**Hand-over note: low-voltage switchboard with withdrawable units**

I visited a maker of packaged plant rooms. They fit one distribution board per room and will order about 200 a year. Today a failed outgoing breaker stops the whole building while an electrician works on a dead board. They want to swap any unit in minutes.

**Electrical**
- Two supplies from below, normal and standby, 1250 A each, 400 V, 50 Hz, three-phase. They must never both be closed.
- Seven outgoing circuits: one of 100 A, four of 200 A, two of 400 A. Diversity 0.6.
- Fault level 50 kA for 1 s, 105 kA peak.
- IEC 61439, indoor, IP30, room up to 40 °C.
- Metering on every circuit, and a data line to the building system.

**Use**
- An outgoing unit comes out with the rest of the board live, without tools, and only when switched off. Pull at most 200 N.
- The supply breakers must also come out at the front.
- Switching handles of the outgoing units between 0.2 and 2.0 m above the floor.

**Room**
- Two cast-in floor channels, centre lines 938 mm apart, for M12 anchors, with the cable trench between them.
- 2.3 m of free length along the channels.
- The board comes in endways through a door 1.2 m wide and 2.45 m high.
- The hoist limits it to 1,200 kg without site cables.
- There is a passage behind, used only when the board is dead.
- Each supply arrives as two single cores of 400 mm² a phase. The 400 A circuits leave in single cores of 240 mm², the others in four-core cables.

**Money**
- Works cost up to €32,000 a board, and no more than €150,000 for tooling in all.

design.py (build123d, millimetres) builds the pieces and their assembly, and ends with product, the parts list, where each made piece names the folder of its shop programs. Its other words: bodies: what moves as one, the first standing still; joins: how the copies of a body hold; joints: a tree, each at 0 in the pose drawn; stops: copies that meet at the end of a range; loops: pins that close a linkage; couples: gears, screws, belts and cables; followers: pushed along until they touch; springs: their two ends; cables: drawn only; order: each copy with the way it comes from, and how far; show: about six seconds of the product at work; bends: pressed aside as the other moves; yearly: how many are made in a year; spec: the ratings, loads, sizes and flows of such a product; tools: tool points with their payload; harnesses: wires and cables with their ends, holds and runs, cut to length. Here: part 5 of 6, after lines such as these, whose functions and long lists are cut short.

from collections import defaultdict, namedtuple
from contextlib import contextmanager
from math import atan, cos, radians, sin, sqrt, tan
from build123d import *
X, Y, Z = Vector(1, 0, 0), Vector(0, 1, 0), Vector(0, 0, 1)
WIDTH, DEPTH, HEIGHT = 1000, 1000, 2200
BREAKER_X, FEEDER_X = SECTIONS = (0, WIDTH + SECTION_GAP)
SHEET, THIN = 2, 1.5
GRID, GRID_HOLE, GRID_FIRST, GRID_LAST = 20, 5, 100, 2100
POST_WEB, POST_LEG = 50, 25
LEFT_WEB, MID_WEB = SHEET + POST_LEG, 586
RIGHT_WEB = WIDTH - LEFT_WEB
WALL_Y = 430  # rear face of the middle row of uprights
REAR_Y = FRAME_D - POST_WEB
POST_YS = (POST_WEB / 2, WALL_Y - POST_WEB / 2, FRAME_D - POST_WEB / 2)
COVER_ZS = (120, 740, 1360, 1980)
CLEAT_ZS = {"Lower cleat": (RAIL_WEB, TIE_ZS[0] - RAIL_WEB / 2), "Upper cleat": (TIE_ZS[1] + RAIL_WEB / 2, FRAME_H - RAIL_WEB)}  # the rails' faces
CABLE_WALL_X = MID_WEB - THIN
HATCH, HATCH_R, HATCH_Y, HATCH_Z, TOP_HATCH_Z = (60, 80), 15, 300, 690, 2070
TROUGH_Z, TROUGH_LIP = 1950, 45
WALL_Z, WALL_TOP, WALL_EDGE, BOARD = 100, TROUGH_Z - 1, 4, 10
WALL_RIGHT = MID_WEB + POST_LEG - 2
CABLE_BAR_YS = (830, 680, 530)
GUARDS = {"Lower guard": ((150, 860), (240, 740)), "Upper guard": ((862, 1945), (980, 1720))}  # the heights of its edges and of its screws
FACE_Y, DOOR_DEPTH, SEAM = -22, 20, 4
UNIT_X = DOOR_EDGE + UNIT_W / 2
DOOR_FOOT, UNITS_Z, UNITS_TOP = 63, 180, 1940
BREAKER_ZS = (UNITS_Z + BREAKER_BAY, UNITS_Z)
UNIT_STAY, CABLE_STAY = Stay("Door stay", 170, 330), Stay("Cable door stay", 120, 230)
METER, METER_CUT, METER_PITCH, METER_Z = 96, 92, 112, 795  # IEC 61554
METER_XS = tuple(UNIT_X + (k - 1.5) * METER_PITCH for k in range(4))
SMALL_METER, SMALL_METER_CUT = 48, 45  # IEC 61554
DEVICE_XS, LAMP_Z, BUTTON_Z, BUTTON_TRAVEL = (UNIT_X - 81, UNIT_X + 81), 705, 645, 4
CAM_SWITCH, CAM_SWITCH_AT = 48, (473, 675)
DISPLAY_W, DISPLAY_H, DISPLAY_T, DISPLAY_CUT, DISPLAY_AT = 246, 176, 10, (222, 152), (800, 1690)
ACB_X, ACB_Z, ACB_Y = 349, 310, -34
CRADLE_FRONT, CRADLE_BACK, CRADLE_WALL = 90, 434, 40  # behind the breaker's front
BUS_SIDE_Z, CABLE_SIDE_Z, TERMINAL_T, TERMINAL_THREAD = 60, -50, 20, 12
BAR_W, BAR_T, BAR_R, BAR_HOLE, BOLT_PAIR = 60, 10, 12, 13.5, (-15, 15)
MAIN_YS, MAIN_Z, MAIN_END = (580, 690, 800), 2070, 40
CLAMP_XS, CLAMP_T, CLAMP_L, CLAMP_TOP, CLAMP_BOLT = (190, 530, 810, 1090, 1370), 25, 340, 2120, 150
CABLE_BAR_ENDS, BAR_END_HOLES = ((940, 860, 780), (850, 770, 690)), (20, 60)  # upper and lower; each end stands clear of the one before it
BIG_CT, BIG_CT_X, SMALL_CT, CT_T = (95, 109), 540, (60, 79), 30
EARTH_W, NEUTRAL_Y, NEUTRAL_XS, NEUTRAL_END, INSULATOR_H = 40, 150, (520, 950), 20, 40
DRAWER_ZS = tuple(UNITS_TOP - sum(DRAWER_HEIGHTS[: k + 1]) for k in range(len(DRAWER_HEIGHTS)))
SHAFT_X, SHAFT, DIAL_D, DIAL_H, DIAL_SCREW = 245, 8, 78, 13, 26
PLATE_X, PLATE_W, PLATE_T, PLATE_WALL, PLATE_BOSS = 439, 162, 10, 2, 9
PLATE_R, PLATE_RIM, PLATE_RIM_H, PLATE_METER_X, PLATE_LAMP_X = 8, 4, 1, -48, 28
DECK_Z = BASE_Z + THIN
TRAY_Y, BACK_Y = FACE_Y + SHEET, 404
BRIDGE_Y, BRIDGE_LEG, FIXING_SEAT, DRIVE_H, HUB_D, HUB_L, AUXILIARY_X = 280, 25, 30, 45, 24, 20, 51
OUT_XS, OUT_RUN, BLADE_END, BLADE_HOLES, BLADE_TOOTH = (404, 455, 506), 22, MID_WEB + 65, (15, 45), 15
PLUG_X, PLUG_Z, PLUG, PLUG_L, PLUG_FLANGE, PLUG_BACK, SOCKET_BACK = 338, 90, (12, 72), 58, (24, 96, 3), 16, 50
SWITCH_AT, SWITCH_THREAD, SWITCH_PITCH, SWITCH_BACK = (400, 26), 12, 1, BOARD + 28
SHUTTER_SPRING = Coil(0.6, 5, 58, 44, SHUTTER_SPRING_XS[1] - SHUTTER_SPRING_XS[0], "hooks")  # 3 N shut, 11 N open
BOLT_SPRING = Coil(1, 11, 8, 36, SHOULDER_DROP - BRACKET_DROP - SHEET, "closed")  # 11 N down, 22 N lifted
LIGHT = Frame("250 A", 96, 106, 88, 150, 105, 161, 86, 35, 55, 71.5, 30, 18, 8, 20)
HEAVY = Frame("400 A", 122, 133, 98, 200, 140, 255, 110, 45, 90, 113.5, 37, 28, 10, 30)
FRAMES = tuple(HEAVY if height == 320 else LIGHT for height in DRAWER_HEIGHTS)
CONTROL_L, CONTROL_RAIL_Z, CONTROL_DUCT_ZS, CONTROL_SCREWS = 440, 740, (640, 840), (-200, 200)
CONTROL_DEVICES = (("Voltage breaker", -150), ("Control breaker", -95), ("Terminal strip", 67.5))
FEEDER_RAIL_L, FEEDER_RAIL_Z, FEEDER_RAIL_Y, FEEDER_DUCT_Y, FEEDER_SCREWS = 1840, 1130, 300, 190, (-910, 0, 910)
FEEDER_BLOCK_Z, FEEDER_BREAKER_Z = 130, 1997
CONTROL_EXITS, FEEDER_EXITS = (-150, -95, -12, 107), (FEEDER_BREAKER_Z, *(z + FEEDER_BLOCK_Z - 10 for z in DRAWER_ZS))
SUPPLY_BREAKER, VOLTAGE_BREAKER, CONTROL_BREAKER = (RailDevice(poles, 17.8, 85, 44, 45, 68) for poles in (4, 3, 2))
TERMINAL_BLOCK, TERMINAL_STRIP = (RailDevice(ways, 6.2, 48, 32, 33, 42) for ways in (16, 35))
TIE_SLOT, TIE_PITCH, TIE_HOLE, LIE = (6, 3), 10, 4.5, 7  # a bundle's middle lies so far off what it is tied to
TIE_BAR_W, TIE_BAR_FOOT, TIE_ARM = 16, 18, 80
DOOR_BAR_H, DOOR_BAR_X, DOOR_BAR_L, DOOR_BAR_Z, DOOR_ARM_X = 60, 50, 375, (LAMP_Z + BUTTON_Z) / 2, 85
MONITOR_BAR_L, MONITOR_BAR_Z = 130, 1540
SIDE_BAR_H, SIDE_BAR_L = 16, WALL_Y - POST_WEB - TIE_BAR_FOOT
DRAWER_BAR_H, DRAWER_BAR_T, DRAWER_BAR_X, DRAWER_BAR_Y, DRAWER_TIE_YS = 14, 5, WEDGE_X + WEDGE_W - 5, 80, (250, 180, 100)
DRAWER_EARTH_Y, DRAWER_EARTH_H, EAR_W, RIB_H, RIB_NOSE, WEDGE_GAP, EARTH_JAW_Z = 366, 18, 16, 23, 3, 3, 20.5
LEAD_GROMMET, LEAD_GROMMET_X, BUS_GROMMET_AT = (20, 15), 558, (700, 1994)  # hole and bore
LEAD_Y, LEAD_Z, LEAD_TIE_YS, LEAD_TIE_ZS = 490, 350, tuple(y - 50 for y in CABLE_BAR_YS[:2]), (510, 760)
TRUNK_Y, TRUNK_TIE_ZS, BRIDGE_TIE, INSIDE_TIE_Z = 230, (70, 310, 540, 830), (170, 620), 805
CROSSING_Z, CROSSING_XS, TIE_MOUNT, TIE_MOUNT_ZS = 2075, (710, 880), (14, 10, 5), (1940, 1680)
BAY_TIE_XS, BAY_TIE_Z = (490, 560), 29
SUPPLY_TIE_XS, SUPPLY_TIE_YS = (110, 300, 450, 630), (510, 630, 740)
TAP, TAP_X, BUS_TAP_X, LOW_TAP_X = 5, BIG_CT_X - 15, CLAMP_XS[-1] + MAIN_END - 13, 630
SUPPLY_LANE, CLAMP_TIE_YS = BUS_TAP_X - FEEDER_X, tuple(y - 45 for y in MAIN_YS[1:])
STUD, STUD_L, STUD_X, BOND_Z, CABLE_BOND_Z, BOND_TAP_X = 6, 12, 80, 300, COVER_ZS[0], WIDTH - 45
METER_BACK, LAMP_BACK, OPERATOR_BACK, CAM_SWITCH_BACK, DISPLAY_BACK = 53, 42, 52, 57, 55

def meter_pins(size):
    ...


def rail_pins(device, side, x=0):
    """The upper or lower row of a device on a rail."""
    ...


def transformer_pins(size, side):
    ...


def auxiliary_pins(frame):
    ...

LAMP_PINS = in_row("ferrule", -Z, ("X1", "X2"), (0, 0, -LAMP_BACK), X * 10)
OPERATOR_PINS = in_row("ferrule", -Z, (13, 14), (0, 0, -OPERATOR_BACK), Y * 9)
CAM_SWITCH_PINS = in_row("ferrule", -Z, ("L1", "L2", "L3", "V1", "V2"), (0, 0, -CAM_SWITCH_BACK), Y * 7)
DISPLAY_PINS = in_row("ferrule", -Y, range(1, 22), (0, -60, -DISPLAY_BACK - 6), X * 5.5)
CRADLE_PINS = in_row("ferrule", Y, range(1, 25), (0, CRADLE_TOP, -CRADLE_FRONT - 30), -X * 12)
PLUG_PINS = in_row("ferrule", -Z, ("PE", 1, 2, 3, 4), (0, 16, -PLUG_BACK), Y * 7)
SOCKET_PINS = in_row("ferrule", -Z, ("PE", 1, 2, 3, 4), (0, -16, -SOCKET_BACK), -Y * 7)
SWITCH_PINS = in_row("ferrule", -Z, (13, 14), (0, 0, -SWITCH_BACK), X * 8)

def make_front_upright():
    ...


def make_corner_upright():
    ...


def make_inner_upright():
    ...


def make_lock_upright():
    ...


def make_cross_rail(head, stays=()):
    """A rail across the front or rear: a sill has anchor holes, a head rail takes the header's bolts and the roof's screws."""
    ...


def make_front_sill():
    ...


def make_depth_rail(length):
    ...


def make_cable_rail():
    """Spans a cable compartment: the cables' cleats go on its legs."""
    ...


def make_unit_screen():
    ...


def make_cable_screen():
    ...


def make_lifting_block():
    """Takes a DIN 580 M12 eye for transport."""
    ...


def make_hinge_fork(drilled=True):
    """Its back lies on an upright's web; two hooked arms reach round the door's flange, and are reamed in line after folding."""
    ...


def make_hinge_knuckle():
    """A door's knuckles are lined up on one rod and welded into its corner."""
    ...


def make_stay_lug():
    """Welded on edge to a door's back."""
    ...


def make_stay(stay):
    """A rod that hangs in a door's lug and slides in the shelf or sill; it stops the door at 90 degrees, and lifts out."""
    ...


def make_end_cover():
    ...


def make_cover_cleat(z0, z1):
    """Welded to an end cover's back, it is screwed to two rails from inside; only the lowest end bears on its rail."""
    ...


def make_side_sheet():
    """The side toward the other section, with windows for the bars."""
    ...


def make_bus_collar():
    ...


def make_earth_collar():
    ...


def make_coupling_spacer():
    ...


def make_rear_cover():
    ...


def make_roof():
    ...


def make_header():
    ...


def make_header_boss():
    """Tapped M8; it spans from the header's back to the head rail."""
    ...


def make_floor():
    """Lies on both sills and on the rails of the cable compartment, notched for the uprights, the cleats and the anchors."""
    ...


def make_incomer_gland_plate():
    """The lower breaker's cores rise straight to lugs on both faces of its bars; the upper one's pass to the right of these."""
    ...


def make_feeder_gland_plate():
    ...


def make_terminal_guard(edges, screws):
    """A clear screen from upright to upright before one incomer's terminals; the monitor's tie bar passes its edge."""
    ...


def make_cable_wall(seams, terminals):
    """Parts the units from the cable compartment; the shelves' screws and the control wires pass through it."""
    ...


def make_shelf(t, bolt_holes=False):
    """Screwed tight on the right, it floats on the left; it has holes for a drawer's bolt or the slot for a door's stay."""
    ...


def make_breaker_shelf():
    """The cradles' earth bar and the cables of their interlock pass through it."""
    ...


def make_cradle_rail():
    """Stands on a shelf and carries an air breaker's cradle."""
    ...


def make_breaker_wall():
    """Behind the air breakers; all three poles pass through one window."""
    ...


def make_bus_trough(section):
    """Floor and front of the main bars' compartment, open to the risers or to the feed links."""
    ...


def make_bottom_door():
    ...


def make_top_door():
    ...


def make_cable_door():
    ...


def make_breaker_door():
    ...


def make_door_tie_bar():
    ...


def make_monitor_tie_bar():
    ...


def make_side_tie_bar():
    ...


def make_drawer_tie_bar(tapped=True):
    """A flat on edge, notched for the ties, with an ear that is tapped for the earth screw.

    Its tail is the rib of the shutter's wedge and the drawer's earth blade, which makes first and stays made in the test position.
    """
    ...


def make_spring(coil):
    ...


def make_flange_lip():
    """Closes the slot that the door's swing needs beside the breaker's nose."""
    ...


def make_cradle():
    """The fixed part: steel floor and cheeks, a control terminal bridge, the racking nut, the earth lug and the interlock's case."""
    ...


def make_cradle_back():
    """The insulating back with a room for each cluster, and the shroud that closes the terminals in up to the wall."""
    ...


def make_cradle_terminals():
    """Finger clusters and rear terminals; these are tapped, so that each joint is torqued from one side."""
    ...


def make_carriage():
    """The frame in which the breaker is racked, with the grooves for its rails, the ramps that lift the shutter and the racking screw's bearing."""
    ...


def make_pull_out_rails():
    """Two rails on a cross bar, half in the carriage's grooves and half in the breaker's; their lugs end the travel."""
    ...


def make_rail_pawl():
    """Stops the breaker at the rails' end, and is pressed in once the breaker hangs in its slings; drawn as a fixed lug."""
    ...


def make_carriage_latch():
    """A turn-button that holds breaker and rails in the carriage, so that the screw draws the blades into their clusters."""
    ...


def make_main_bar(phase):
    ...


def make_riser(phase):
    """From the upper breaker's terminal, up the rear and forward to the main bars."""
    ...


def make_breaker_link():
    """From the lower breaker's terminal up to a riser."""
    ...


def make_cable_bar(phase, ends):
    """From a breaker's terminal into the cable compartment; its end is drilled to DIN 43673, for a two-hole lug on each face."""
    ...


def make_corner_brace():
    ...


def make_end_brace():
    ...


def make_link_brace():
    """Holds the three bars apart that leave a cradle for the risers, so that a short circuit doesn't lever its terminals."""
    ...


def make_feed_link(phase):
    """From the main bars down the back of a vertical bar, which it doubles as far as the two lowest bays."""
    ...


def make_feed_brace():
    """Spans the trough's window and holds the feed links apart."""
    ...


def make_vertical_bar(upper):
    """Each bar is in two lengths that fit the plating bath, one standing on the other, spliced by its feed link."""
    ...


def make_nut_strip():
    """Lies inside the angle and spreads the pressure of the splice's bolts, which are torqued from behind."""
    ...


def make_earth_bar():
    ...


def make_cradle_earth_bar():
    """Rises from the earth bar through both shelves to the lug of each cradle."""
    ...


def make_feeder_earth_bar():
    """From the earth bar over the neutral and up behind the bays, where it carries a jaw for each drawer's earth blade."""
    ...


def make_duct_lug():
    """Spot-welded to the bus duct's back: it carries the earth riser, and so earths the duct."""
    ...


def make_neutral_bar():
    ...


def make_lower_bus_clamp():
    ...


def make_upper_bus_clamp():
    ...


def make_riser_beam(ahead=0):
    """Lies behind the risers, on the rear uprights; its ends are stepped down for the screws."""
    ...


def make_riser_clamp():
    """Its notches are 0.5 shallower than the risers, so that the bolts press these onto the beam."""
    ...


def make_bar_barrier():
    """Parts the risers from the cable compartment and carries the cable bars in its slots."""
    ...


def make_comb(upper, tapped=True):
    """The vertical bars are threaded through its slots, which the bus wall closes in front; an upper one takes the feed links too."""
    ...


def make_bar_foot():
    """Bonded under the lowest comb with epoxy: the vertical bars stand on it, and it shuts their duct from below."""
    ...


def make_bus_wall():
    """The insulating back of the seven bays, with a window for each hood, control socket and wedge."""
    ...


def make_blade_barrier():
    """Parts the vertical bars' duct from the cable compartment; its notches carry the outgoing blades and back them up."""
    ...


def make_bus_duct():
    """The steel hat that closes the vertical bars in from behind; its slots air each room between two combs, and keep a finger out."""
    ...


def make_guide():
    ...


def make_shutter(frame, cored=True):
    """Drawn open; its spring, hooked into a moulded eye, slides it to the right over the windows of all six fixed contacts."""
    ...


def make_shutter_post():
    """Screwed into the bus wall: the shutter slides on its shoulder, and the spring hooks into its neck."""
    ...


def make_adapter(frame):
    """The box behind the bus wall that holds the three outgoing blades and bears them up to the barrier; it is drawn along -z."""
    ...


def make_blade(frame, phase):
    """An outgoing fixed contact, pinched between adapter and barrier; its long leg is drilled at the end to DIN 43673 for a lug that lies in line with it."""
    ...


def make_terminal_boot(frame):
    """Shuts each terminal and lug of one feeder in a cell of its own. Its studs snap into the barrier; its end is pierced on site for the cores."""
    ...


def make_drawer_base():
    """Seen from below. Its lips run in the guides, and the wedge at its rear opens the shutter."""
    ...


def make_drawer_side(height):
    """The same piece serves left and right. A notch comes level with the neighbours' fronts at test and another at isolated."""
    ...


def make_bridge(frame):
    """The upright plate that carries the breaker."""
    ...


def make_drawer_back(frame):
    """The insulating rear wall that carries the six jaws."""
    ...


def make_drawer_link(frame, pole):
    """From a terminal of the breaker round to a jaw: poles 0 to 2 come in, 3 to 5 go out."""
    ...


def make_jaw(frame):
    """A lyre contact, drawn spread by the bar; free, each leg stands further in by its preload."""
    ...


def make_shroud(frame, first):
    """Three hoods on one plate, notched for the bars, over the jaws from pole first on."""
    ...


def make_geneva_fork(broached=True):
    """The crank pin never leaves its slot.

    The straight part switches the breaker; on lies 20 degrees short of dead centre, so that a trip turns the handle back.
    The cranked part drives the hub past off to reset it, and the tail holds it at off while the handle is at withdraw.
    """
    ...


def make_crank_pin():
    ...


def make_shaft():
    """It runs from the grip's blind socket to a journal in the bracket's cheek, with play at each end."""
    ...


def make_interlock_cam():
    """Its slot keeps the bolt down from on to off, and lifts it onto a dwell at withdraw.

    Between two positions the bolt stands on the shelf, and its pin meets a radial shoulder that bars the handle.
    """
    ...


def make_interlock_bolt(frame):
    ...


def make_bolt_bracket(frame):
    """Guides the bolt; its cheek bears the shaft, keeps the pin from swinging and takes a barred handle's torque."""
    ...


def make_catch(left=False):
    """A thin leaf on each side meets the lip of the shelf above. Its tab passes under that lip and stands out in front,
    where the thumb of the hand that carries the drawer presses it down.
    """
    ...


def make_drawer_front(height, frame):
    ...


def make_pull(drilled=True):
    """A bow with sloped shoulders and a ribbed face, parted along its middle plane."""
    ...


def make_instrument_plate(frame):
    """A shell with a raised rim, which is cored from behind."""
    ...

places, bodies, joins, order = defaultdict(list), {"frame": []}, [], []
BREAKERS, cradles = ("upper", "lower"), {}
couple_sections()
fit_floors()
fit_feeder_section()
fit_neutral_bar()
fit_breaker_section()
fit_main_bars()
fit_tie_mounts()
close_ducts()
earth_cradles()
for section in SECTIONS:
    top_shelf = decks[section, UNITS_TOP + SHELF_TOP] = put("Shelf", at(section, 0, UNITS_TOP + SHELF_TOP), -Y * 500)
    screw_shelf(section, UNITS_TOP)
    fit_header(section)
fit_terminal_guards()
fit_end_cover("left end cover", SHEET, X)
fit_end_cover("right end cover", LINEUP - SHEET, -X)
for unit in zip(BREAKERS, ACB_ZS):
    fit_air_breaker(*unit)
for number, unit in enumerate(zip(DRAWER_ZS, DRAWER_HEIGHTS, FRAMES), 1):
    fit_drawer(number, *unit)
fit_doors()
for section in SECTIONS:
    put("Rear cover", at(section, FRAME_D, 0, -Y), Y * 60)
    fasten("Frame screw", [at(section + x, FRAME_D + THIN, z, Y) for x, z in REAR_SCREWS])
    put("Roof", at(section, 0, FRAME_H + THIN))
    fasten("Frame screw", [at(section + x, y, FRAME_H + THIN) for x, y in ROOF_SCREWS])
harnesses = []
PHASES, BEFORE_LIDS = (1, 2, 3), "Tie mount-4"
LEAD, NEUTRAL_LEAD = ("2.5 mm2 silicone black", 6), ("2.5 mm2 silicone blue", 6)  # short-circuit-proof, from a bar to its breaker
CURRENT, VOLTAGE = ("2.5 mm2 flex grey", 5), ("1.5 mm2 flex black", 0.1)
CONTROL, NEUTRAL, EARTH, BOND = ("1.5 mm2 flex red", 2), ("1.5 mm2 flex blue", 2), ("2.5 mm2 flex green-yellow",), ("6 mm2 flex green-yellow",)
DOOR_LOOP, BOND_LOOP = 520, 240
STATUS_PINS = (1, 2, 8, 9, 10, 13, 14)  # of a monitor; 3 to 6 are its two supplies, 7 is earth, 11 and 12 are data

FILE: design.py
CURRENT_PINS, VOLTAGE_PINS, TRIP_PIN = (15, 16, 17, 18), (19, 20), 21  # three phases and their return; L2 and L3, as it measures L1 at its supply
BUS_CT_TERMINALS = (13, 14, 15, 16)  # of the top bay's block; the last is an earth terminal
DOOR_BUNDLE_Y, SIDE_BUNDLE_X, DUCT_LANE = TRAY_Y + DOOR_BAR_H + LIE, LEFT_WEB + SIDE_BAR_H + LIE, WALL_Y - 40


class Harness:
    """Its points are given from origin, and its names begin with tag; a piece's name stands for its nearest copy."""

    def __init__(self, name, after, origin=(0, 0, 0)):
        self.origin, self.tag, self.terminals = Vector(origin), "", {}
        self.ends, self.holds, self.runs, self.wires, self.cables = {}, {}, [], [], []
        harnesses.append({"name": name, "after": after, "ends": self.ends, "holds": self.holds, "runs": self.runs, "wires": self.wires, "cables": self.cables})

    def named(self, name):
        return name if name == "PE" else self.tag + name

    def nearest(self, piece, point):
        n, place = min(enumerate(places[piece], 1), key=lambda copy: (copy[1].position - self.origin - point).length)
        return f"{piece}-{n}", place

    def unit(self, name, piece, point, terminals):
        copy, place = self.nearest(piece, point)
        self.terminals[self.named(name)] = {pin: (place * Pos(p)).position for pin, p in terminals.pins.items()}
        self.ends[self.named(name)] = {"on": copy, "by": terminals.by, "out": (place * Pos(terminals.out)).position - place.position, "pins": {}}

    def ring(self, name, piece, point, out, size=TAP, lift=0):
        copy, place = self.nearest(piece, point)
        axis = place.z_axis.direction
        self.ends[self.named(name)] = {"on": copy, "by": f"ring M{size}", "at": place.position + axis * lift, "out": out, "row": axis}

    def tie(self, name, piece, point, along):
        self.holds[self.named(name)] = {"tie": self.nearest(piece, point)[0], "at": self.origin + point, "along": along}

    def fork(self, name, point, along):
        self.holds[self.named(name)] = {"at": self.origin + point, "along": along}

    def run(self, *via, dressed=True, **words):
        via = [self.named(v) if isinstance(v, str) else self.origin + v if isinstance(v, tuple) else v for v in via]
        self.runs.append({"via": via, "dressed": dressed, **words})

    def straight(self, *holds, **words):
        for a, b in zip(holds, holds[1:]):
            self.run(a, round((self.holds[self.named(b)]["at"] - self.holds[self.named(a)]["at"]).length), b, **words)

    def pin(self, name):
        end, pin = self.named(name).split(".")
        if end in self.terminals:
            used = self.ends[end]["pins"]
            used[pin] = self.terminals[end][pin]
            self.ends[end]["at"] = sum(used.values(), Vector()) / len(used)
        return f"{end}.{pin}"

    def wire(self, net, kind, *pins):
        """From the first pin to the second, and looped on to the others."""
        self.wires.extend([self.named(net), self.pin(a), self.pin(b), *kind] for a, b in zip(pins, pins[1:]))

    def data(self, a, a_pins, b, b_pins):
        cores = [[net, self.pin(f"{a}.{p}").split(".")[1], self.pin(f"{b}.{q}").split(".")[1], colour, 0.1]
                 for net, p, q, colour in zip(("RS485A", "RS485B"), a_pins, b_pins, ("white", "brown"))]
        self.cables.append({"kind": "2x0.25 screened twisted cable", "d": 4.2, "from": self.named(a), "to": self.named(b), "cores": cores})


def wire_bars(h):
    """From the transformers and the taps on the cable bars, up the barrier and through the wall into the upper duct."""
    x, z, top = MID_WEB - BOARD - LIE, ACB_Z + CABLE_SIDE_Z, CONTROL_DUCT_ZS[1]
    for n, y in enumerate(LEAD_TIE_YS, 1):
        h.tie(f"lead{n}", "Bar barrier", (x, y, LEAD_Z), Y)
    for n, height in enumerate(LEAD_TIE_ZS, 3):
        h.tie(f"lead{n}", "Bar barrier", (x, LEAD_Y, height), Z)
    for n, y, to_tap, to_ct in zip(PHASES, CABLE_BAR_YS, (144, 144, 284), (137, 137, 280)):
        h.ring(f"tap{n}", "Tap screw", (TAP_X, y, z), Z)
        h.unit(f"ct{n}", "Incomer transformer", (BIG_CT_X, y, z), transformer_pins(BIG_CT, 1))
        for end, length, u, v in ((f"tap{n}", to_tap, TAP_X, y - 7), (f"ct{n}", to_ct, BIG_CT_X + CT_T / 2, y + 50)):
            h.run(end, length, (u, v, LEAD_Z), (x, v - 20 if n < 3 else LEAD_Y, LEAD_Z), f"lead{n}")
        h.wire(f"L{n}", LEAD, f"tap{n}.1", f"Q1in.{n}")
        h.wire(f"I{n}", CURRENT, f"ct{n}.S1", f"X1in.{n}")
        h.wire("PE", CURRENT, f"ct{n}.S2", f"X1in.{n + 3}")
    h.straight("lead1", "lead2")
    h.run("lead2", 295, (x, LEAD_Y, LEAD_Z), "lead3")
    h.straight("lead3", "lead4")
    h.run("lead4", 278, (x, LEAD_Y, top), (LEAD_GROMMET_X, WALL_Y + 8, top), (LEAD_GROMMET_X, DUCT_LANE, top), "high1")


def wire_duct(h, row, ends, z, side, lengths):
    """The breakouts in the duct above or below a control rail, and their branches to its devices; X1 and X2 are the two ends of its strip."""
    apart = (TERMINAL_STRIP.ways - TERMINAL_BLOCK.ways) * TERMINAL_STRIP.pitch
    rows = rail_pins(VOLTAGE_BREAKER, side), rail_pins(CONTROL_BREAKER, side), *(rail_pins(TERMINAL_BLOCK, side, end * apart / 2) for end in (-1, 1))
    devices = list(zip(("Q1", "Q2", "X1", "X2"), (*CONTROL_DEVICES, CONTROL_DEVICES[-1]), rows, CONTROL_EXITS, lengths))
    for n, (name, (piece, x), pins, place, length) in enumerate(devices[::-side], 1):
        h.unit(name + ends, piece, (UNIT_X + x, WALL_Y, CONTROL_RAIL_Z), pins)
        if n < len(devices):
            h.fork(f"{row}{n}", (UNIT_X + place + 40 * side, DUCT_LANE, z), X)
        h.run(f"{row}{min(n, 3)}", length, (UNIT_X + place, DUCT_LANE, z), name + ends)
    h.straight(*(f"{row}{n}" for n in (1, 2, 3)), **{"in": h.nearest("Control duct", (UNIT_X, WALL_Y, z))[0]})


def wire_control_gear(h):
    """Supplies and the air breaker come to the upper terminals.

    X1 4 to 8 are bridged as the transformers' earthed star point, X2 1 to 3 as live and 4 to 6 as neutral.
    """
    high = CONTROL_DUCT_ZS[1]
    wire_duct(h, "high", "in", high, 1, (146, 88, 104, 109))
    h.wire("L1", LEAD, "Q1in.1", "Q2in.1")

    # The cradle: 1 and 2 charging motor and commons, 3 closing coil, 4 opening coil, 5 and 6 lamps, 7 and 8 a break contact, 9 and 10 data,
    # 19 and 20 a position contact that is made unless the breaker is connected
    x, (y, z) = CABLE_WALL_X - LIE, BRIDGE_TIE
    terminals = ACB_X + 84, ACB_Y + CRADLE_FRONT + 30
    h.unit("cradle", "Cradle", (ACB_X, ACB_Y, ACB_Z), CRADLE_PINS)
    h.unit("position", "Cradle", (ACB_X, ACB_Y, ACB_Z), CRADLE_PINS)
    h.tie("bridge", "Breaker cable wall", (x, y, z), Y)
    h.fork("hatch", (x, HATCH_Y, INSIDE_TIE_Z - 40), Z)
    h.tie("inside", "Breaker cable wall", (x, HATCH_Y, INSIDE_TIE_Z), Z)
    h.run("cradle", 275, (*terminals, z), (x, terminals[1], z), "bridge")
    h.run("cradle", 299, (*terminals, z), (ACB_X - 84, terminals[1], z), "position")
    h.run("bridge", 227, (x, HATCH_Y - 60, z), (x, HATCH_Y - 60, HATCH_Z), (x, HATCH_Y, INSIDE_TIE_Z - 60), "hatch")
    h.straight("hatch", "inside")
    h.run("inside", 223, (x, HATCH_Y, high), (LEAD_GROMMET_X - 5, DUCT_LANE, high), "high1")
    for net, kind, terminal, pin in (("LC", CONTROL, 1, 1), ("NC", NEUTRAL, 4, 2), ("OPEN", CONTROL, 8, 4), ("ON", CONTROL, 9, 5), ("OFF", CONTROL, 10, 6)):
        h.wire(net, kind, f"X2in.{terminal}", f"cradle.{pin}")


def wire_loop(h, bar, edge, side, door_z, frame_z, lengths):
    """From the side tie bar's rear, through a hanging loop in spiral wrap, onto a door's tie bar."""
    x, arm = edge + side * SIDE_BUNDLE_X, edge + side * DOOR_ARM_X
    h.tie("side", "Side tie bar", (x, WALL_Y / 2 + TIE_ARM, frame_z), Y)
    h.tie("sidearm", "Side tie bar", (x, WALL_Y / 2, frame_z - TIE_ARM), Z)
    h.tie("doorarm", bar, (arm, DOOR_BUNDLE_Y, door_z - TIE_ARM), Z)
    h.tie("door1", bar, (arm + side * 50, DOOR_BUNDLE_Y, door_z), X)
    h.run("side", lengths[0], (x, WALL_Y / 2, frame_z), "sidearm")
    h.run("sidearm", DOOR_LOOP, (x, WALL_Y / 2, door_z - 300), (arm, DOOR_BUNDLE_Y, door_z - 300), "doorarm", dressed=False, cover="white spiral")
    h.run("doorarm", lengths[1], (arm, DOOR_BUNDLE_Y, door_z), "door1")


def wire_breaker_door(level, seam):
    """From the control rail's lower terminals to the door's meters, lamps and switches."""
    h, y, z = Harness(f"{level.title()} door", BEFORE_LIDS, (BREAKER_X, 0, seam)), DOOR_BUNDLE_Y, DOOR_BAR_Z
    low, switch = CONTROL_DUCT_ZS[0], CAM_SWITCH_AT[0]
    wire_duct(h, "low", "out", low, -1, (90, 90, 108, 227))
    h.run("low1", 152, (SIDE_BUNDLE_X, DUCT_LANE, low), "side")
    wire_loop(h, "Door tie bar", 0, 1, z, low, (154, 125))
    for n, x in enumerate((UNIT_X - 57, DEVICE_XS[1] - 57), 2):
        h.tie(f"door{n}", "Door tie bar", (x, y, z), X)
    h.fork("left", (DEVICE_XS[0] - 50, y, z), X)
    h.fork("right", (switch - 62, y, z), X)
    h.straight("door1", "left", "door2", "door3", "right")
    for name, x, hold, length in zip(("amps1", "amps2", "amps3", "volts"), METER_XS, ("doorarm", "left", "door3", "right"), (208, 181, 138, 147)):
        h.unit(name, "Meter case", (x, FACE_Y, METER_Z), meter_pins(METER))
        h.run(hold, length, (DOOR_ARM_X if hold == "doorarm" else min(x, switch - 30), y, z), (x, FACE_Y + METER_BACK + 2, METER_Z - 60), name)
    operators = (("on", "Red lamp", 0, LAMP_Z, 114), ("off", "Green lamp", 2, LAMP_Z, 121), ("close", "Button body", 0, BUTTON_Z, 104),
                 ("local", "Selector body", 1, BUTTON_Z, 111), ("open", "Button body", 2, BUTTON_Z, 111))
    for name, piece, column, height, length in operators:
        x = (DEVICE_XS[0], UNIT_X, DEVICE_XS[1])[column]
        h.unit(name, piece, (x, FACE_Y, height), LAMP_PINS if height == LAMP_Z else OPERATOR_PINS)
        h.run(("left", "door2", "door3")[column], length, (x - 38, y, z), (x, y + 35, height), name)
    h.unit("phase", "Cam switch body", (switch, FACE_Y, z), CAM_SWITCH_PINS)
    h.run("right", 118, (switch - 48, y, z), (switch, y + 50, z), "phase")

    h.wire("LC", CONTROL, "Q2out.1", "X2out.1")
    h.wire("NC", NEUTRAL, "Q2out.2", "X2out.4")
    for n in PHASES:
        h.wire(f"I{n}", CURRENT, f"X1out.{n}", f"amps{n}.1")
        h.wire(f"U{n}", VOLTAGE, f"Q1out.{n}", f"phase.L{n}")
    h.wire("PE", CURRENT, "X1out.8", "amps1.2", "amps2.2", "amps3.2")
    for n in (1, 2):
        h.wire(f"V{n}", VOLTAGE, f"phase.V{n}", f"volts.{n}")
    h.wire("LC", CONTROL, "X2out.2", "local.13", "open.13")
    h.wire("LOCAL", CONTROL, "local.14", "close.13")
    h.wire("NC", NEUTRAL, "X2out.5", "on.X2", "off.X2")
    for net, terminal, pin in (("CLOSE", 7, "close.14"), ("OPEN", 8, "open.14"), ("ON", 9, "on.X1"), ("OFF", 10, "off.X1")):
        h.wire(net, CONTROL, f"X2out.{terminal}", pin)


def wire_cable_compartment(h, lowest, x, y, lengths):
    """From the neutral and earth bars to the trunk's lowest tie at x, y, and from the trough down to the power monitor."""
    neutral, earth, corner, down, *arms, monitor = lengths
    h.ring("neutral", "Tap screw", (LOW_TAP_X, NEUTRAL_Y, UNITS_Z), -X)
    h.ring("earth", "Tap screw", (LOW_TAP_X, POST_WEB, COVER_ZS[0]), Z)
    h.run("neutral", neutral, (MID_WEB + LIE, NEUTRAL_Y, UNITS_Z - 44), (x, y, UNITS_Z + 10), lowest)
    h.run("earth", earth, (LOW_TAP_X, POST_WEB - 3, UNITS_Z), (x, y, UNITS_Z), lowest)
    wall, post = WALL_Y - LIE, (RIGHT_WEB - TIE_MOUNT[2] - LIE, POST_YS[1])
    for n, u in enumerate(CROSSING_XS, 1):
        h.tie(f"cross{n}", "Breaker bus trough" if h.origin.X == BREAKER_X else "Feeder bus trough", (u, wall, CROSSING_Z), X)
    for n, z in enumerate(TIE_MOUNT_ZS, 1):
        h.tie(f"post{n}", "Tie mount", (*post, z), Z)
    wire_loop(h, "Monitor tie bar", WIDTH, -1, MONITOR_BAR_Z, MONITOR_BAR_Z + GRID, arms)
    h.unit("monitor", "Display case", (DISPLAY_AT[0], FACE_Y, DISPLAY_AT[1]), DISPLAY_PINS)
    h.straight("cross1", "cross2")
    h.run("cross2", corner, (CROSSING_XS[1] + 20, wall, CROSSING_Z), (*post, CROSSING_Z), "post1")
    h.straight("post1", "post2")
    h.run("post2", down, (WIDTH - SIDE_BUNDLE_X, post[1], MONITOR_BAR_Z + GRID), "side")
    h.run("door1", monitor, (DISPLAY_AT[0], DOOR_BUNDLE_Y, MONITOR_BAR_Z), "monitor")


def wire_breaker_section():
    h, x = Harness("Breaker section", BEFORE_LIDS), MID_WEB + LIE
    for name, seam in zip(BREAKERS, BREAKER_ZS):
        h.origin, h.tag = Z * seam, f"{name}_"
        wire_control_gear(h)
        wire_bars(h)
        for n, z in enumerate(TRUNK_TIE_ZS, 1):
            h.tie(f"trunk{n}", "Breaker cable wall", (x, TRUNK_Y, z), Z)
        h.fork("tee", (x, TRUNK_Y, HATCH_Z - 80), Z)
        h.run("tee", 230, (x, TRUNK_Y, HATCH_Z - 55), (x + 40, HATCH_Y, HATCH_Z - 25), (x - 38, HATCH_Y, HATCH_Z + 5), "hatch")
    h.origin, h.tag = Vector(), ""
    wire_cable_compartment(h, "lower_trunk1", x, TRUNK_Y, (177, 297, 208, 220, 149, 119, 139))
    h.straight(*(f"{name}_{hold}" for name in BREAKERS[::-1] for hold in ("trunk1", "trunk2", "trunk3", "tee", "trunk4")))
    h.run("upper_trunk4", 377, (x, TRUNK_Y, CROSSING_Z - 80), (x + 50, WALL_Y - LIE, CROSSING_Z), "cross1")

    h.wire("N", NEUTRAL_LEAD, "neutral.1", "lower_Q2in.2", "upper_Q2in.2")
    for a, b in (("earth.1", "lower_X1in.7"), ("lower_X1in.8", "upper_X1in.7"), ("upper_X1in.8", "monitor.7")):
        h.wire("PE", EARTH, a, b)
    for name, other, supply in zip(BREAKERS, BREAKERS[::-1], (3, 5)):
        # A closing coil is fed only while the other breaker is open or racked out; either supply feeds the monitor.
        h.wire(f"{name}_CLOSE", CONTROL, f"{name}_X2in.7", f"{other}_cradle.7", f"{other}_position.19")
        h.wire(f"{name}_COIL", CONTROL, f"{other}_position.20", f"{other}_cradle.8", f"{name}_cradle.3")
        h.wire(f"{name}_LC", CONTROL, f"{name}_X2in.2", f"monitor.{supply}")
        h.wire(f"{name}_NC", NEUTRAL, f"{name}_X2in.5", f"monitor.{supply + 1}")
    h.data("monitor", (11, 12), "upper_cradle", (9, 10))
    h.data("upper_cradle", (9, 10), "lower_cradle", (9, 10))


def wire_bond(door, edge, side, z):
    """Doors that carry instruments have a bond of their own, to a stud on the frame or to the earth bar; the hinges earth the others (IEC 61439-1)."""
    h, hang = Harness(f"{door.capitalize()} bond", f"@{door}", (edge, 0, z)), -Z * side
    x = LEFT_WEB + 18 if side > 0 else BOND_TAP_X - WIDTH
    h.ring("door", "Earth stud", (side * STUD_X, TRAY_Y, 0), hang, STUD, 1)
    if side > 0:
        h.ring("frame", "Earth stud", (x, POST_YS[0], 0), hang, STUD, 1)
    else:
        h.ring("frame", "Tap screw", (x, POST_WEB, 0), hang)
    h.run("door", BOND_LOOP, (side * STUD_X, 5, 100 * hang.Z), (x, POST_YS[0], 100 * hang.Z), "frame", dressed=False)
    h.wire("PE", BOND, "frame.1", "door.1")


def wire_drawer(n, seam, frame):
    h, x, z = Harness(f"Drawer {n}", f"@drawer {n} front", (FEEDER_X, 0, seam)), DRAWER_BAR_X, DECK_Z + DRAWER_BAR_H + 5
    meter, lamp, aux, ct = PLATE_X + PLATE_METER_X, PLATE_X + PLATE_LAMP_X, SHAFT_X + AUXILIARY_X, (OUT_XS[1] + OUT_RUN - 34.5, BACK_Y - 85)
    to_ct, to_aux, to_meter, to_lamp = (140, 196, 124, 182) if frame == LIGHT else (166, 179, 134, 187)
    h.unit("plug", "Control plug", (PLUG_X, BACK_Y, PLUG_Z), PLUG_PINS)
    h.unit("ct", "Feeder transformer", (*ct, frame.z), transformer_pins(SMALL_CT, -1))
    h.unit("aux", f"Moulded breaker {frame.name}", (SHAFT_X, BRIDGE_Y, frame.z), auxiliary_pins(frame))
    h.unit("amps", "Ammeter case", (meter, FACE_Y, frame.plate_z), meter_pins(SMALL_METER))
    h.unit("lamp", "Red lamp", (lamp, FACE_Y, frame.plate_z), LAMP_PINS)
    h.ring("earth", "Earth screw", (x, DRAWER_EARTH_Y, z), Z)
    for name, y in zip(("rear", "middle", "front"), DRAWER_TIE_YS):
        h.tie(name, "Drawer tie bar", (x, y, z), Y)
    h.straight("rear", "middle", "front")
    h.run("plug", 184, (PLUG_X, 355, PLUG_Z - 16), (PLUG_X + 10, 340, z), (x, 315, z), "rear")
    h.run("plug", 84, (PLUG_X, DRAWER_EARTH_Y, PLUG_Z - 16), (x - 5, DRAWER_EARTH_Y, PLUG_Z - 16), "earth")
    h.run("ct", to_ct, (*ct, z), (x, 285, z), "rear")
    h.run("middle", to_aux, (x, 125, z), (aux, 125, frame.z - frame.pitch), "aux")
    h.run("front", to_meter, (meter, 24, z), "amps")
    h.run("front", to_lamp, (x, 65, z), (lamp, 55, frame.plate_z), "lamp")
    h.wire("LC", CONTROL, "plug.1", "aux.13")
    h.wire("NC", NEUTRAL, "plug.2", "lamp.X2")
    h.wire(f"ON{n}", CONTROL, "plug.3", "aux.14", "lamp.X1")
    h.wire("TRIPPED", CONTROL, "plug.4", "aux.98")
    h.wire(f"I{n}", CURRENT, "ct.S1", "amps.1")
    h.wire("PE", CURRENT, "amps.2", "ct.S2")
    h.wire("PE", EARTH, "earth.1", "plug.PE", "amps.2")


def wire_bay(n, seam):
    """Behind the bus wall, from socket and position switch to the bay's terminals; 1 and 2, 3 and 4, 5 and 6, 7 and 8, 11 and 12 are bridged."""
    h, y, z = Harness(f"Bay {n}", "Feeder duct-1", (FEEDER_X, 0, seam)), WALL_Y + BOARD + 5, BAY_TIE_Z
    behind, edge = WALL_Y + SOCKET_BACK + 40, WALL_RIGHT + 22
    h.unit("socket", "Control socket", (PLUG_X, WALL_Y, PLUG_Z), SOCKET_PINS)
    h.unit("switch", "Position switch", (SWITCH_AT[0], WALL_Y, z), SWITCH_PINS)
    h.unit("X", "Terminal block", (MID_WEB, FEEDER_RAIL_Y, FEEDER_BLOCK_Z), rail_pins(TERMINAL_BLOCK, -1))
    for name, x in zip(("inner", "outer"), BAY_TIE_XS):
        h.tie(name, "Bus wall", (x, y, z), X)
    h.run("socket", 249, (PLUG_X, behind, PLUG_Z - 16), (SWITCH_AT[0], behind, PLUG_Z - 16), (BAY_TIE_XS[0] - 70, behind, z), (BAY_TIE_XS[0] - 25, y, z), "inner")
    h.run("switch", 163, (SWITCH_AT[0], behind - 10, SWITCH_AT[1]), (BAY_TIE_XS[0] - 55, behind - 10, z), (BAY_TIE_XS[0] - 25, y, z), "inner")
    h.straight("inner", "outer")
    h.run("outer", 225, (edge, y, z), (edge, POST_YS[1], z + 20), (edge - 20, POST_YS[1] - 35, FEEDER_BLOCK_Z - 18), "X", cover="grey sleeve")
    for net, kind, terminal, pin in (("LC", CONTROL, 1, "socket.1"), ("NC", NEUTRAL, 3, "socket.2"), ("PE", EARTH, 5, "socket.PE"), ("TRIPPED", CONTROL, 11, "socket.4"),
                                     (f"ON{n}", CONTROL, 7, "socket.3"), (f"ON{n}", CONTROL, 8, "switch.13"), (f"FEEDING{n}", CONTROL, 9, "switch.14")):
        h.wire(net, kind, f"X.{terminal}", pin)

def wire_feeder_section():
    """The control supply and the trip alarm go from bay to bay, and each bay tells the monitor when its drawer is in and on.
    The monitor measures what the main bars bring to the section; its data line ends on the lowest block, for the site's cable.
    """
    h, x, y = Harness("Feeder section", BEFORE_LIDS, (FEEDER_X, 0, 0)), MID_WEB + 28, FEEDER_DUCT_Y
    bays, top = range(1, len(DRAWER_ZS) + 1), FEEDER_RAIL_Z + FEEDER_RAIL_L / 2 + 15
    for n in bays:
        h.unit(f"X{n}", "Terminal block", (MID_WEB, FEEDER_RAIL_Y, FEEDER_EXITS[n]), rail_pins(TERMINAL_BLOCK, 1))
    for name, side in (("Q2in", -1), ("Q2out", 1)):
        h.unit(name, "Supply breaker", (MID_WEB, FEEDER_RAIL_Y, FEEDER_BREAKER_Z), rail_pins(SUPPLY_BREAKER, side))
    for n, (z, length) in enumerate(zip(FEEDER_EXITS, (89, 104, 106, 106, 106, 106, 106, 92))):
        h.fork(f"duct{n}", (x, y, z + 30), Z)
        h.run(f"duct{n}", length, (x, y, z), f"X{n}" if n else "Q2out")
    wire_cable_compartment(h, "duct7", x, y, (227, 329, 212, 224, 153, 123, 144))
    h.straight("duct0", *(f"duct{n}" for n in bays), **{"in": "Feeder duct-1"})
    h.run("duct0", 340, (x, y, top + 25), (x + 30, WALL_Y - 60, top + 25), (x + 50, WALL_Y - LIE, CROSSING_Z), "cross1")
    h.run("duct0", 279, (x, y, top), (x + 10, WALL_Y - 55, top), (x + 10, WALL_Y - 55, FEEDER_BREAKER_Z + 27), "Q2in")
    h.wire("N", NEUTRAL_LEAD, "neutral.1", "Q2in.4")
    h.wire("LC", CONTROL, "monitor.3", "Q2out.1", "X1.2")
    h.wire("NC", NEUTRAL, "monitor.4", "Q2out.4", "X1.4")
    h.wire("PE", EARTH, "earth.1", "X7.5")
    h.wire("PE", EARTH, "X1.6", "monitor.7")
    h.wire("TRIPPED", CONTROL, "X1.12", f"monitor.{TRIP_PIN}")
    for net, terminal, pin in zip(("IA", "IB", "IC", "PE"), BUS_CT_TERMINALS, CURRENT_PINS):
        h.wire(net, CURRENT, f"X1.{terminal}", f"monitor.{pin}")
    for n, pin in zip(PHASES[1:], VOLTAGE_PINS):
        h.wire(f"U{n}", VOLTAGE, f"Q2out.{n}", f"monitor.{pin}")
    for n, pin in zip(bays, STATUS_PINS):
        h.wire(f"FEEDING{n}", CONTROL, f"X{n}.9", f"monitor.{pin}")
    for n in bays[:-1]:
        for net, kind, terminal in (("LC", CONTROL, 1), ("NC", NEUTRAL, 3), ("PE", EARTH, 5), ("TRIPPED", CONTROL, 11)):
            h.wire(net, kind, f"X{n}.{terminal}", f"X{n + 1}.{terminal + 1}")
    h.data("monitor", (11, 12), "X7", (13, 14))


def wire_control_supply():
    """From the transformers and taps on the main bars, along a clamp and the trough's floor, and through its front to the feeders' rail."""
    h, (x, z) = Harness("Control supply", BEFORE_LIDS, (FEEDER_X, 0, 0)), BUS_GROMMET_AT
    floor, wall, side = TROUGH_Z + THIN + 5, WALL_Y + THIN + LIE, (MID_WEB + 30, WALL_Y - 55)
    clamp, top = CLAMP_XS[3] - FEEDER_X, CLAMP_TOP + LIE
    for n, place in enumerate(SUPPLY_TIE_XS, 1):
        h.tie(f"front{n}", "Feeder bus trough", (place, wall, z), X)
    for n, y, tie, to_ct, to_tap in zip(PHASES, MAIN_YS, SUPPLY_TIE_YS, (80, 80, 118), (134, 125, 125)):
        h.unit(f"ct{n}", "Bus transformer", (clamp, y, MAIN_Z), transformer_pins(BIG_CT, 1))
        h.ring(f"tap{n}", "Tap screw", (SUPPLY_LANE, y, MAIN_Z), -Z)
        h.tie(f"floor{n}", "Feeder bus trough", (SUPPLY_LANE, tie, floor), Y)
        h.run(f"ct{n}", to_ct, (clamp - (CLAMP_T + CT_T) / 2, y + 50, top + 25), f"top{n}")
        h.run(f"tap{n}", to_tap, (SUPPLY_LANE, y - 17, floor + 20), f"floor{n}")
    for name, y in zip(("between", "top3"), CLAMP_TIE_YS):
        h.tie(name, "Upper bus clamp", (clamp, y, top), Y)
    h.fork("top2", (clamp, MAIN_YS[1], top), Y)
    h.fork("top1", (clamp, MAIN_YS[0], top + 12), Y)
    h.straight("top3", "top2", "between", "top1")
    h.straight("floor3", "floor2", "floor1")
    h.run("top1", 310, (clamp, wall + 10, top + 12), (clamp, wall, z), "front1")
    h.run("floor1", 136, (SUPPLY_LANE, wall + 35, floor), (SUPPLY_LANE + 25, wall, z), "front3")
    h.straight("front1", "front2", "front3", "front4")
    h.unit("Q2in", "Supply breaker", (MID_WEB, FEEDER_RAIL_Y, FEEDER_BREAKER_Z), rail_pins(SUPPLY_BREAKER, -1))
    h.unit("X1in", "Terminal block", (MID_WEB, FEEDER_RAIL_Y, FEEDER_EXITS[1]), rail_pins(TERMINAL_BLOCK, -1))
    h.fork("split", (x, WALL_Y - 20, z), Y)
    h.run("front4", 128, (x - 30, wall + 30, z), (x, wall + 30, z), "split")
    h.run("split", 138, (x, side[1], z), (*side, FEEDER_BREAKER_Z - 9), "Q2in")
    h.run("split", 168, (x, side[1], z - 20), (*side, FEEDER_BREAKER_Z - 50), "X1in")
    for n, net, terminal in zip(PHASES, ("IA", "IB", "IC"), BUS_CT_TERMINALS):
        h.wire(f"L{n}", LEAD, f"tap{n}.1", f"Q2in.{n}")
        h.wire(net, CURRENT, f"ct{n}.S1", f"X1in.{terminal}")
    h.wire("PE", CURRENT, "ct3.S2", "ct2.S2", "ct1.S2", f"X1in.{BUS_CT_TERMINALS[-1]}")


wire_breaker_section()
wire_feeder_section()
wire_control_supply()
for number, (seam_z, frame_size) in enumerate(zip(DRAWER_ZS, FRAMES), 1):
    wire_drawer(number, seam_z, frame_size)
    wire_bay(number, seam_z)
for level, seam_z in zip(BREAKERS, BREAKER_ZS):
    wire_breaker_door(level, seam_z)
    wire_bond(f"{level} door", BREAKER_X, 1, seam_z + BOND_Z)
for hand, section in zip(("left", "right"), SECTIONS):
    wire_bond(f"{hand} cable door", section + WIDTH, -1, CABLE_BOND_Z)


def copies(name, piece):
    return [place * piece for place in places[name]]


if __name__ == "__main__":
    assembly = Compound(children=[
        *copies("Front upright", make_front_upright()),  # Front upright
        *copies("Corner upright", make_corner_upright()),  # Corner upright
        *copies("Inner upright", make_inner_upright()),  # Inner upright
        *copies("Lock upright", make_lock_upright()),  # Lock upright
        *copies("Front sill", make_front_sill()),  # Front sill
        *copies("Sill rail", make_cross_rail(head=False)),  # Sill rail
        *copies("Head rail", make_cross_rail(head=True)),  # Head rail
        *copies("Depth rail", make_depth_rail(REAR_Y - POST_WEB)),  # Depth rail
        *copies("Rear tie", make_depth_rail(REAR_Y - WALL_Y)),  # Rear tie
        *copies("Front tie", make_depth_rail(WALL_Y - 2 * POST_WEB)),  # Front tie
        *copies("Cable rail", make_cable_rail()),  # Cable rail
        *copies("Hinge fork", make_hinge_fork()),  # Hinge fork
        *copies("Side sheet", make_side_sheet()),  # Side sheet
        *copies("End cover", make_end_cover()),  # End cover
        *copies("Lower cleat", make_cover_cleat(*CLEAT_ZS["Lower cleat"])),  # Lower cleat
        *copies("Upper cleat", make_cover_cleat(*CLEAT_ZS["Upper cleat"])),  # Upper cleat
        *copies("Unit screen", make_unit_screen()),  # Unit screen
        *copies("Cable screen", make_cable_screen()),  # Cable screen
        *copies("Rear cover", make_rear_cover()),  # Rear cover
        *copies("Roof", make_roof()),  # Roof
        *copies("Bottom door", make_bottom_door()),  # Bottom door
        *copies("Top door", make_top_door()),  # Top door
        *copies("Cable door", make_cable_door()),  # Cable door
        *copies("Breaker door", make_breaker_door()),  # Breaker door
        *copies("Drawer front 160", make_drawer_front(160, LIGHT)),  # Drawer front 160
        *copies("Drawer front 240", make_drawer_front(240, LIGHT)),  # Drawer front 240
        *copies("Drawer front 320", make_drawer_front(320, HEAVY)),  # Drawer front 320
        *copies("Lifting block", make_lifting_block()),  # Lifting block
        *copies("Hinge knuckle", make_hinge_knuckle()),  # Hinge knuckle
        *copies("Stay lug", make_stay_lug()),  # Stay lug
        *copies("Door stay", make_stay(UNIT_STAY)),  # Door stay
        *copies("Cable door stay", make_stay(CABLE_STAY)),  # Cable door stay
        *copies("Header", make_header()),  # Header
        *copies("Header boss", make_header_boss()),  # Header boss
        *copies("Floor", make_floor()),  # Floor
        *copies("Breaker cable wall", make_cable_wall(BREAKER_ZS, terminals=False)),  # Breaker cable wall
        *copies("Feeder cable wall", make_cable_wall(DRAWER_ZS, terminals=True)),  # Feeder cable wall
        *copies("Shelf", make_shelf(THIN)),  # Shelf
        *copies("Breaker shelf", make_breaker_shelf()),  # Breaker shelf
        *copies("Drawer shelf", make_shelf(THIN, bolt_holes=True)),  # Drawer shelf
        *copies("Cradle rail", make_cradle_rail()),  # Cradle rail
        *copies("Breaker wall", make_breaker_wall()),  # Breaker wall
        *copies("Breaker bus trough", make_bus_trough(BREAKER_X)),  # Breaker bus trough
        *copies("Feeder bus trough", make_bus_trough(FEEDER_X)),  # Feeder bus trough
        *copies("Bus duct", make_bus_duct()),  # Bus duct
        *copies("Guide", make_guide()),  # Guide
        *copies("Drawer base", make_drawer_base()),  # Drawer base
        *copies("Drawer side 160", make_drawer_side(160)),  # Drawer side 160
        *copies("Drawer side 240", make_drawer_side(240)),  # Drawer side 240
        *copies("Drawer side 320", make_drawer_side(320)),  # Drawer side 320
        *copies("Bridge 250 A", make_bridge(LIGHT)),  # Bridge 250 A
        *copies("Bridge 400 A", make_bridge(HEAVY)),  # Bridge 400 A
        *copies("Bolt bracket 250 A", make_bolt_bracket(LIGHT)),  # Bolt bracket 250 A
        *copies("Bolt bracket 400 A", make_bolt_bracket(HEAVY)),  # Bolt bracket 400 A
        *copies("Incomer gland plate", make_incomer_gland_plate()),  # Incomer gland plate
        *copies("Feeder gland plate", make_feeder_gland_plate()),  # Feeder gland plate
        *copies("Lower guard", make_terminal_guard(*GUARDS["Lower guard"])),  # Lower guard
        *copies("Upper guard", make_terminal_guard(*GUARDS["Upper guard"])),  # Upper guard
        *copies("Terminal boot 250 A", make_terminal_boot(LIGHT)),  # Terminal boot 250 A
        *copies("Terminal boot 400 A", make_terminal_boot(HEAVY)),  # Terminal boot 400 A
        *copies("Bar barrier", make_bar_barrier()),  # Bar barrier
        *copies("Blade barrier", make_blade_barrier()),  # Blade barrier
        *copies("Bus wall", make_bus_wall()),  # Bus wall
        *copies("Lower comb", make_comb(upper=False)),  # Lower comb
        *copies("Upper comb", make_comb(upper=True)),  # Upper comb
        *copies("Bar foot", make_bar_foot()),  # Bar foot
        *copies("Lower bus clamp", make_lower_bus_clamp()),  # Lower bus clamp
        *copies("Upper bus clamp", make_upper_bus_clamp()),  # Upper bus clamp
        *copies("Riser beam", make_riser_beam()),  # Riser beam
        *copies("Upper riser beam", make_riser_beam(BAR_T)),  # Upper riser beam
        *copies("Riser clamp", make_riser_clamp()),  # Riser clamp
        *copies("Corner brace", make_corner_brace()),  # Corner brace
        *copies("End brace", make_end_brace()),  # End brace
        *copies("Link brace", make_link_brace()),  # Link brace
        *copies("Feed brace", make_feed_brace()),  # Feed brace
        *copies("Shutter 250 A", make_shutter(LIGHT)),  # Shutter 250 A
        *copies("Shutter 400 A", make_shutter(HEAVY)),  # Shutter 400 A
        *copies("Drawer back 250 A", make_drawer_back(LIGHT)),  # Drawer back 250 A
        *copies("Drawer back 400 A", make_drawer_back(HEAVY)),  # Drawer back 400 A
        *copies("Bus collar", make_bus_collar()),  # Bus collar
        *copies("Earth collar", make_earth_collar()),  # Earth collar
        *copies("Coupling spacer", make_coupling_spacer()),  # Coupling spacer
        *copies("Main bar L1", make_main_bar(0)),  # Main bar L1
        *copies("Riser L1", make_riser(0)),  # Riser L1
        *copies("Feed link L1", make_feed_link(0)),  # Feed link L1
        *copies("Upper cable bar L1", make_cable_bar(0, CABLE_BAR_ENDS[0])),  # Upper cable bar L1
        *copies("Lower cable bar L1", make_cable_bar(0, CABLE_BAR_ENDS[1])),  # Lower cable bar L1
        *copies("Main bar L2", make_main_bar(1)),  # Main bar L2
        *copies("Riser L2", make_riser(1)),  # Riser L2
        *copies("Feed link L2", make_feed_link(1)),  # Feed link L2
        *copies("Upper cable bar L2", make_cable_bar(1, CABLE_BAR_ENDS[0])),  # Upper cable bar L2
        *copies("Lower cable bar L2", make_cable_bar(1, CABLE_BAR_ENDS[1])),  # Lower cable bar L2
        *copies("Main bar L3", make_main_bar(2)),  # Main bar L3
        *copies("Riser L3", make_riser(2)),  # Riser L3
        *copies("Feed link L3", make_feed_link(2)),  # Feed link L3
        *copies("Upper cable bar L3", make_cable_bar(2, CABLE_BAR_ENDS[0])),  # Upper cable bar L3
        *copies("Lower cable bar L3", make_cable_bar(2, CABLE_BAR_ENDS[1])),  # Lower cable bar L3
        *copies("Breaker link", make_breaker_link()),  # Breaker link
        *copies("Earth bar", make_earth_bar()),  # Earth bar
        *copies("Cradle earth bar", make_cradle_earth_bar()),  # Cradle earth bar
        *copies("Feeder earth bar", make_feeder_earth_bar()),  # Feeder earth bar
        *copies("Earth jaw", make_jaw(LIGHT)),  # Earth jaw
        *copies("Duct lug", make_duct_lug()),  # Duct lug
        *copies("Neutral bar", make_neutral_bar()),  # Neutral bar
        *copies("Blade L1 250 A", make_blade(LIGHT, 0)),  # Blade L1 250 A
        *copies("Blade L2 250 A", make_blade(LIGHT, 1)),  # Blade L2 250 A
        *copies("Blade L3 250 A", make_blade(LIGHT, 2)),  # Blade L3 250 A
        *copies("Line link L1 250 A", make_drawer_link(LIGHT, 0)),  # Line link L1 250 A
        *copies("Line link L2 250 A", make_drawer_link(LIGHT, 1)),  # Line link L2 250 A
        *copies("Line link L3 250 A", make_drawer_link(LIGHT, 2)),  # Line link L3 250 A
        *copies("Load link L1 250 A", make_drawer_link(LIGHT, 3)),  # Load link L1 250 A
        *copies("Load link L2 250 A", make_drawer_link(LIGHT, 4)),  # Load link L2 250 A
        *copies("Load link L3 250 A", make_drawer_link(LIGHT, 5)),  # Load link L3 250 A
        *copies("Jaw 250 A", make_jaw(LIGHT)),  # Jaw 250 A
        *copies("Line shroud 250 A", make_shroud(LIGHT, 0)),  # Line shroud 250 A
        *copies("Load shroud 250 A", make_shroud(LIGHT, 3)),  # Load shroud 250 A
        *copies("Adapter 250 A", make_adapter(LIGHT)),  # Adapter 250 A
        *copies("Handle shaft", make_shaft()),  # Handle shaft
        *copies("Crank pin", make_crank_pin()),  # Crank pin
        *copies("Geneva fork", make_geneva_fork()),  # Geneva fork
        *copies("Interlock bolt 250 A", make_interlock_bolt(LIGHT)),  # Interlock bolt 250 A
        *copies("Instrument plate 250 A", make_instrument_plate(LIGHT)),  # Instrument plate 250 A
        *copies("Blade L1 400 A", make_blade(HEAVY, 0)),  # Blade L1 400 A
        *copies("Blade L2 400 A", make_blade(HEAVY, 1)),  # Blade L2 400 A
        *copies("Blade L3 400 A", make_blade(HEAVY, 2)),  # Blade L3 400 A
        *copies("Line link L1 400 A", make_drawer_link(HEAVY, 0)),  # Line link L1 400 A
        *copies("Line link L2 400 A", make_drawer_link(HEAVY, 1)),  # Line link L2 400 A
        *copies("Line link L3 400 A", make_drawer_link(HEAVY, 2)),  # Line link L3 400 A
        *copies("Load link L1 400 A", make_drawer_link(HEAVY, 3)),  # Load link L1 400 A
        *copies("Load link L2 400 A", make_drawer_link(HEAVY, 4)),  # Load link L2 400 A
        *copies("Load link L3 400 A", make_drawer_link(HEAVY, 5)),  # Load link L3 400 A
        *copies("Jaw 400 A", make_jaw(HEAVY)),  # Jaw 400 A
        *copies("Line shroud 400 A", make_shroud(HEAVY, 0)),  # Line shroud 400 A
        *copies("Load shroud 400 A", make_shroud(HEAVY, 3)),  # Load shroud 400 A
        *copies("Adapter 400 A", make_adapter(HEAVY)),  # Adapter 400 A
        *copies("Interlock bolt 400 A", make_interlock_bolt(HEAVY)),  # Interlock bolt 400 A
        *copies("Instrument plate 400 A", make_instrument_plate(HEAVY)),  # Instrument plate 400 A
        *copies("Lower vertical bar", make_vertical_bar(upper=False)),  # Lower vertical bar
        *copies("Upper vertical bar", make_vertical_bar(upper=True)),  # Upper vertical bar
        *copies("Nut strip", make_nut_strip()),  # Nut strip
        *copies("Interlock cam", make_interlock_cam()),  # Interlock cam
        *copies("Pull", make_pull()),  # Pull
        *copies("Door tie bar", make_door_tie_bar()),  # Door tie bar
        *copies("Monitor tie bar", make_monitor_tie_bar()),  # Monitor tie bar
        *copies("Side tie bar", make_side_tie_bar()),  # Side tie bar
        *copies("Drawer tie bar", make_drawer_tie_bar()),  # Drawer tie bar
        *copies("Shutter post", make_shutter_post()),  # Shutter post
        *copies("Shutter spring", make_spring(SHUTTER_SPRING)),  # Shutter spring
        *copies("Bolt spring", make_spring(BOLT_SPRING)),  # Bolt spring
        *copies("Catch", make_catch()),  # Catch
        *copies("Left catch", make_catch(left=True)),  # Left catch
        *copies("Cradle", make_cradle()),  # Cradle
        *copies("Cradle back", make_cradle_back()),  # Cradle back
        *copies("Cradle terminals", make_cradle_terminals()),  # Cradle terminals
        *copies("Cradle carriage", make_carriage()),  # Cradle carriage
        *copies("Pull-out rails", make_pull_out_rails()),  # Pull-out rails
        *copies("Rail pawl", make_rail_pawl()),  # Rail pawl
        *copies("Carriage latch", make_carriage_latch()),  # Carriage latch
        *copies("Flange lip", make_flange_lip()),  # Flange lip
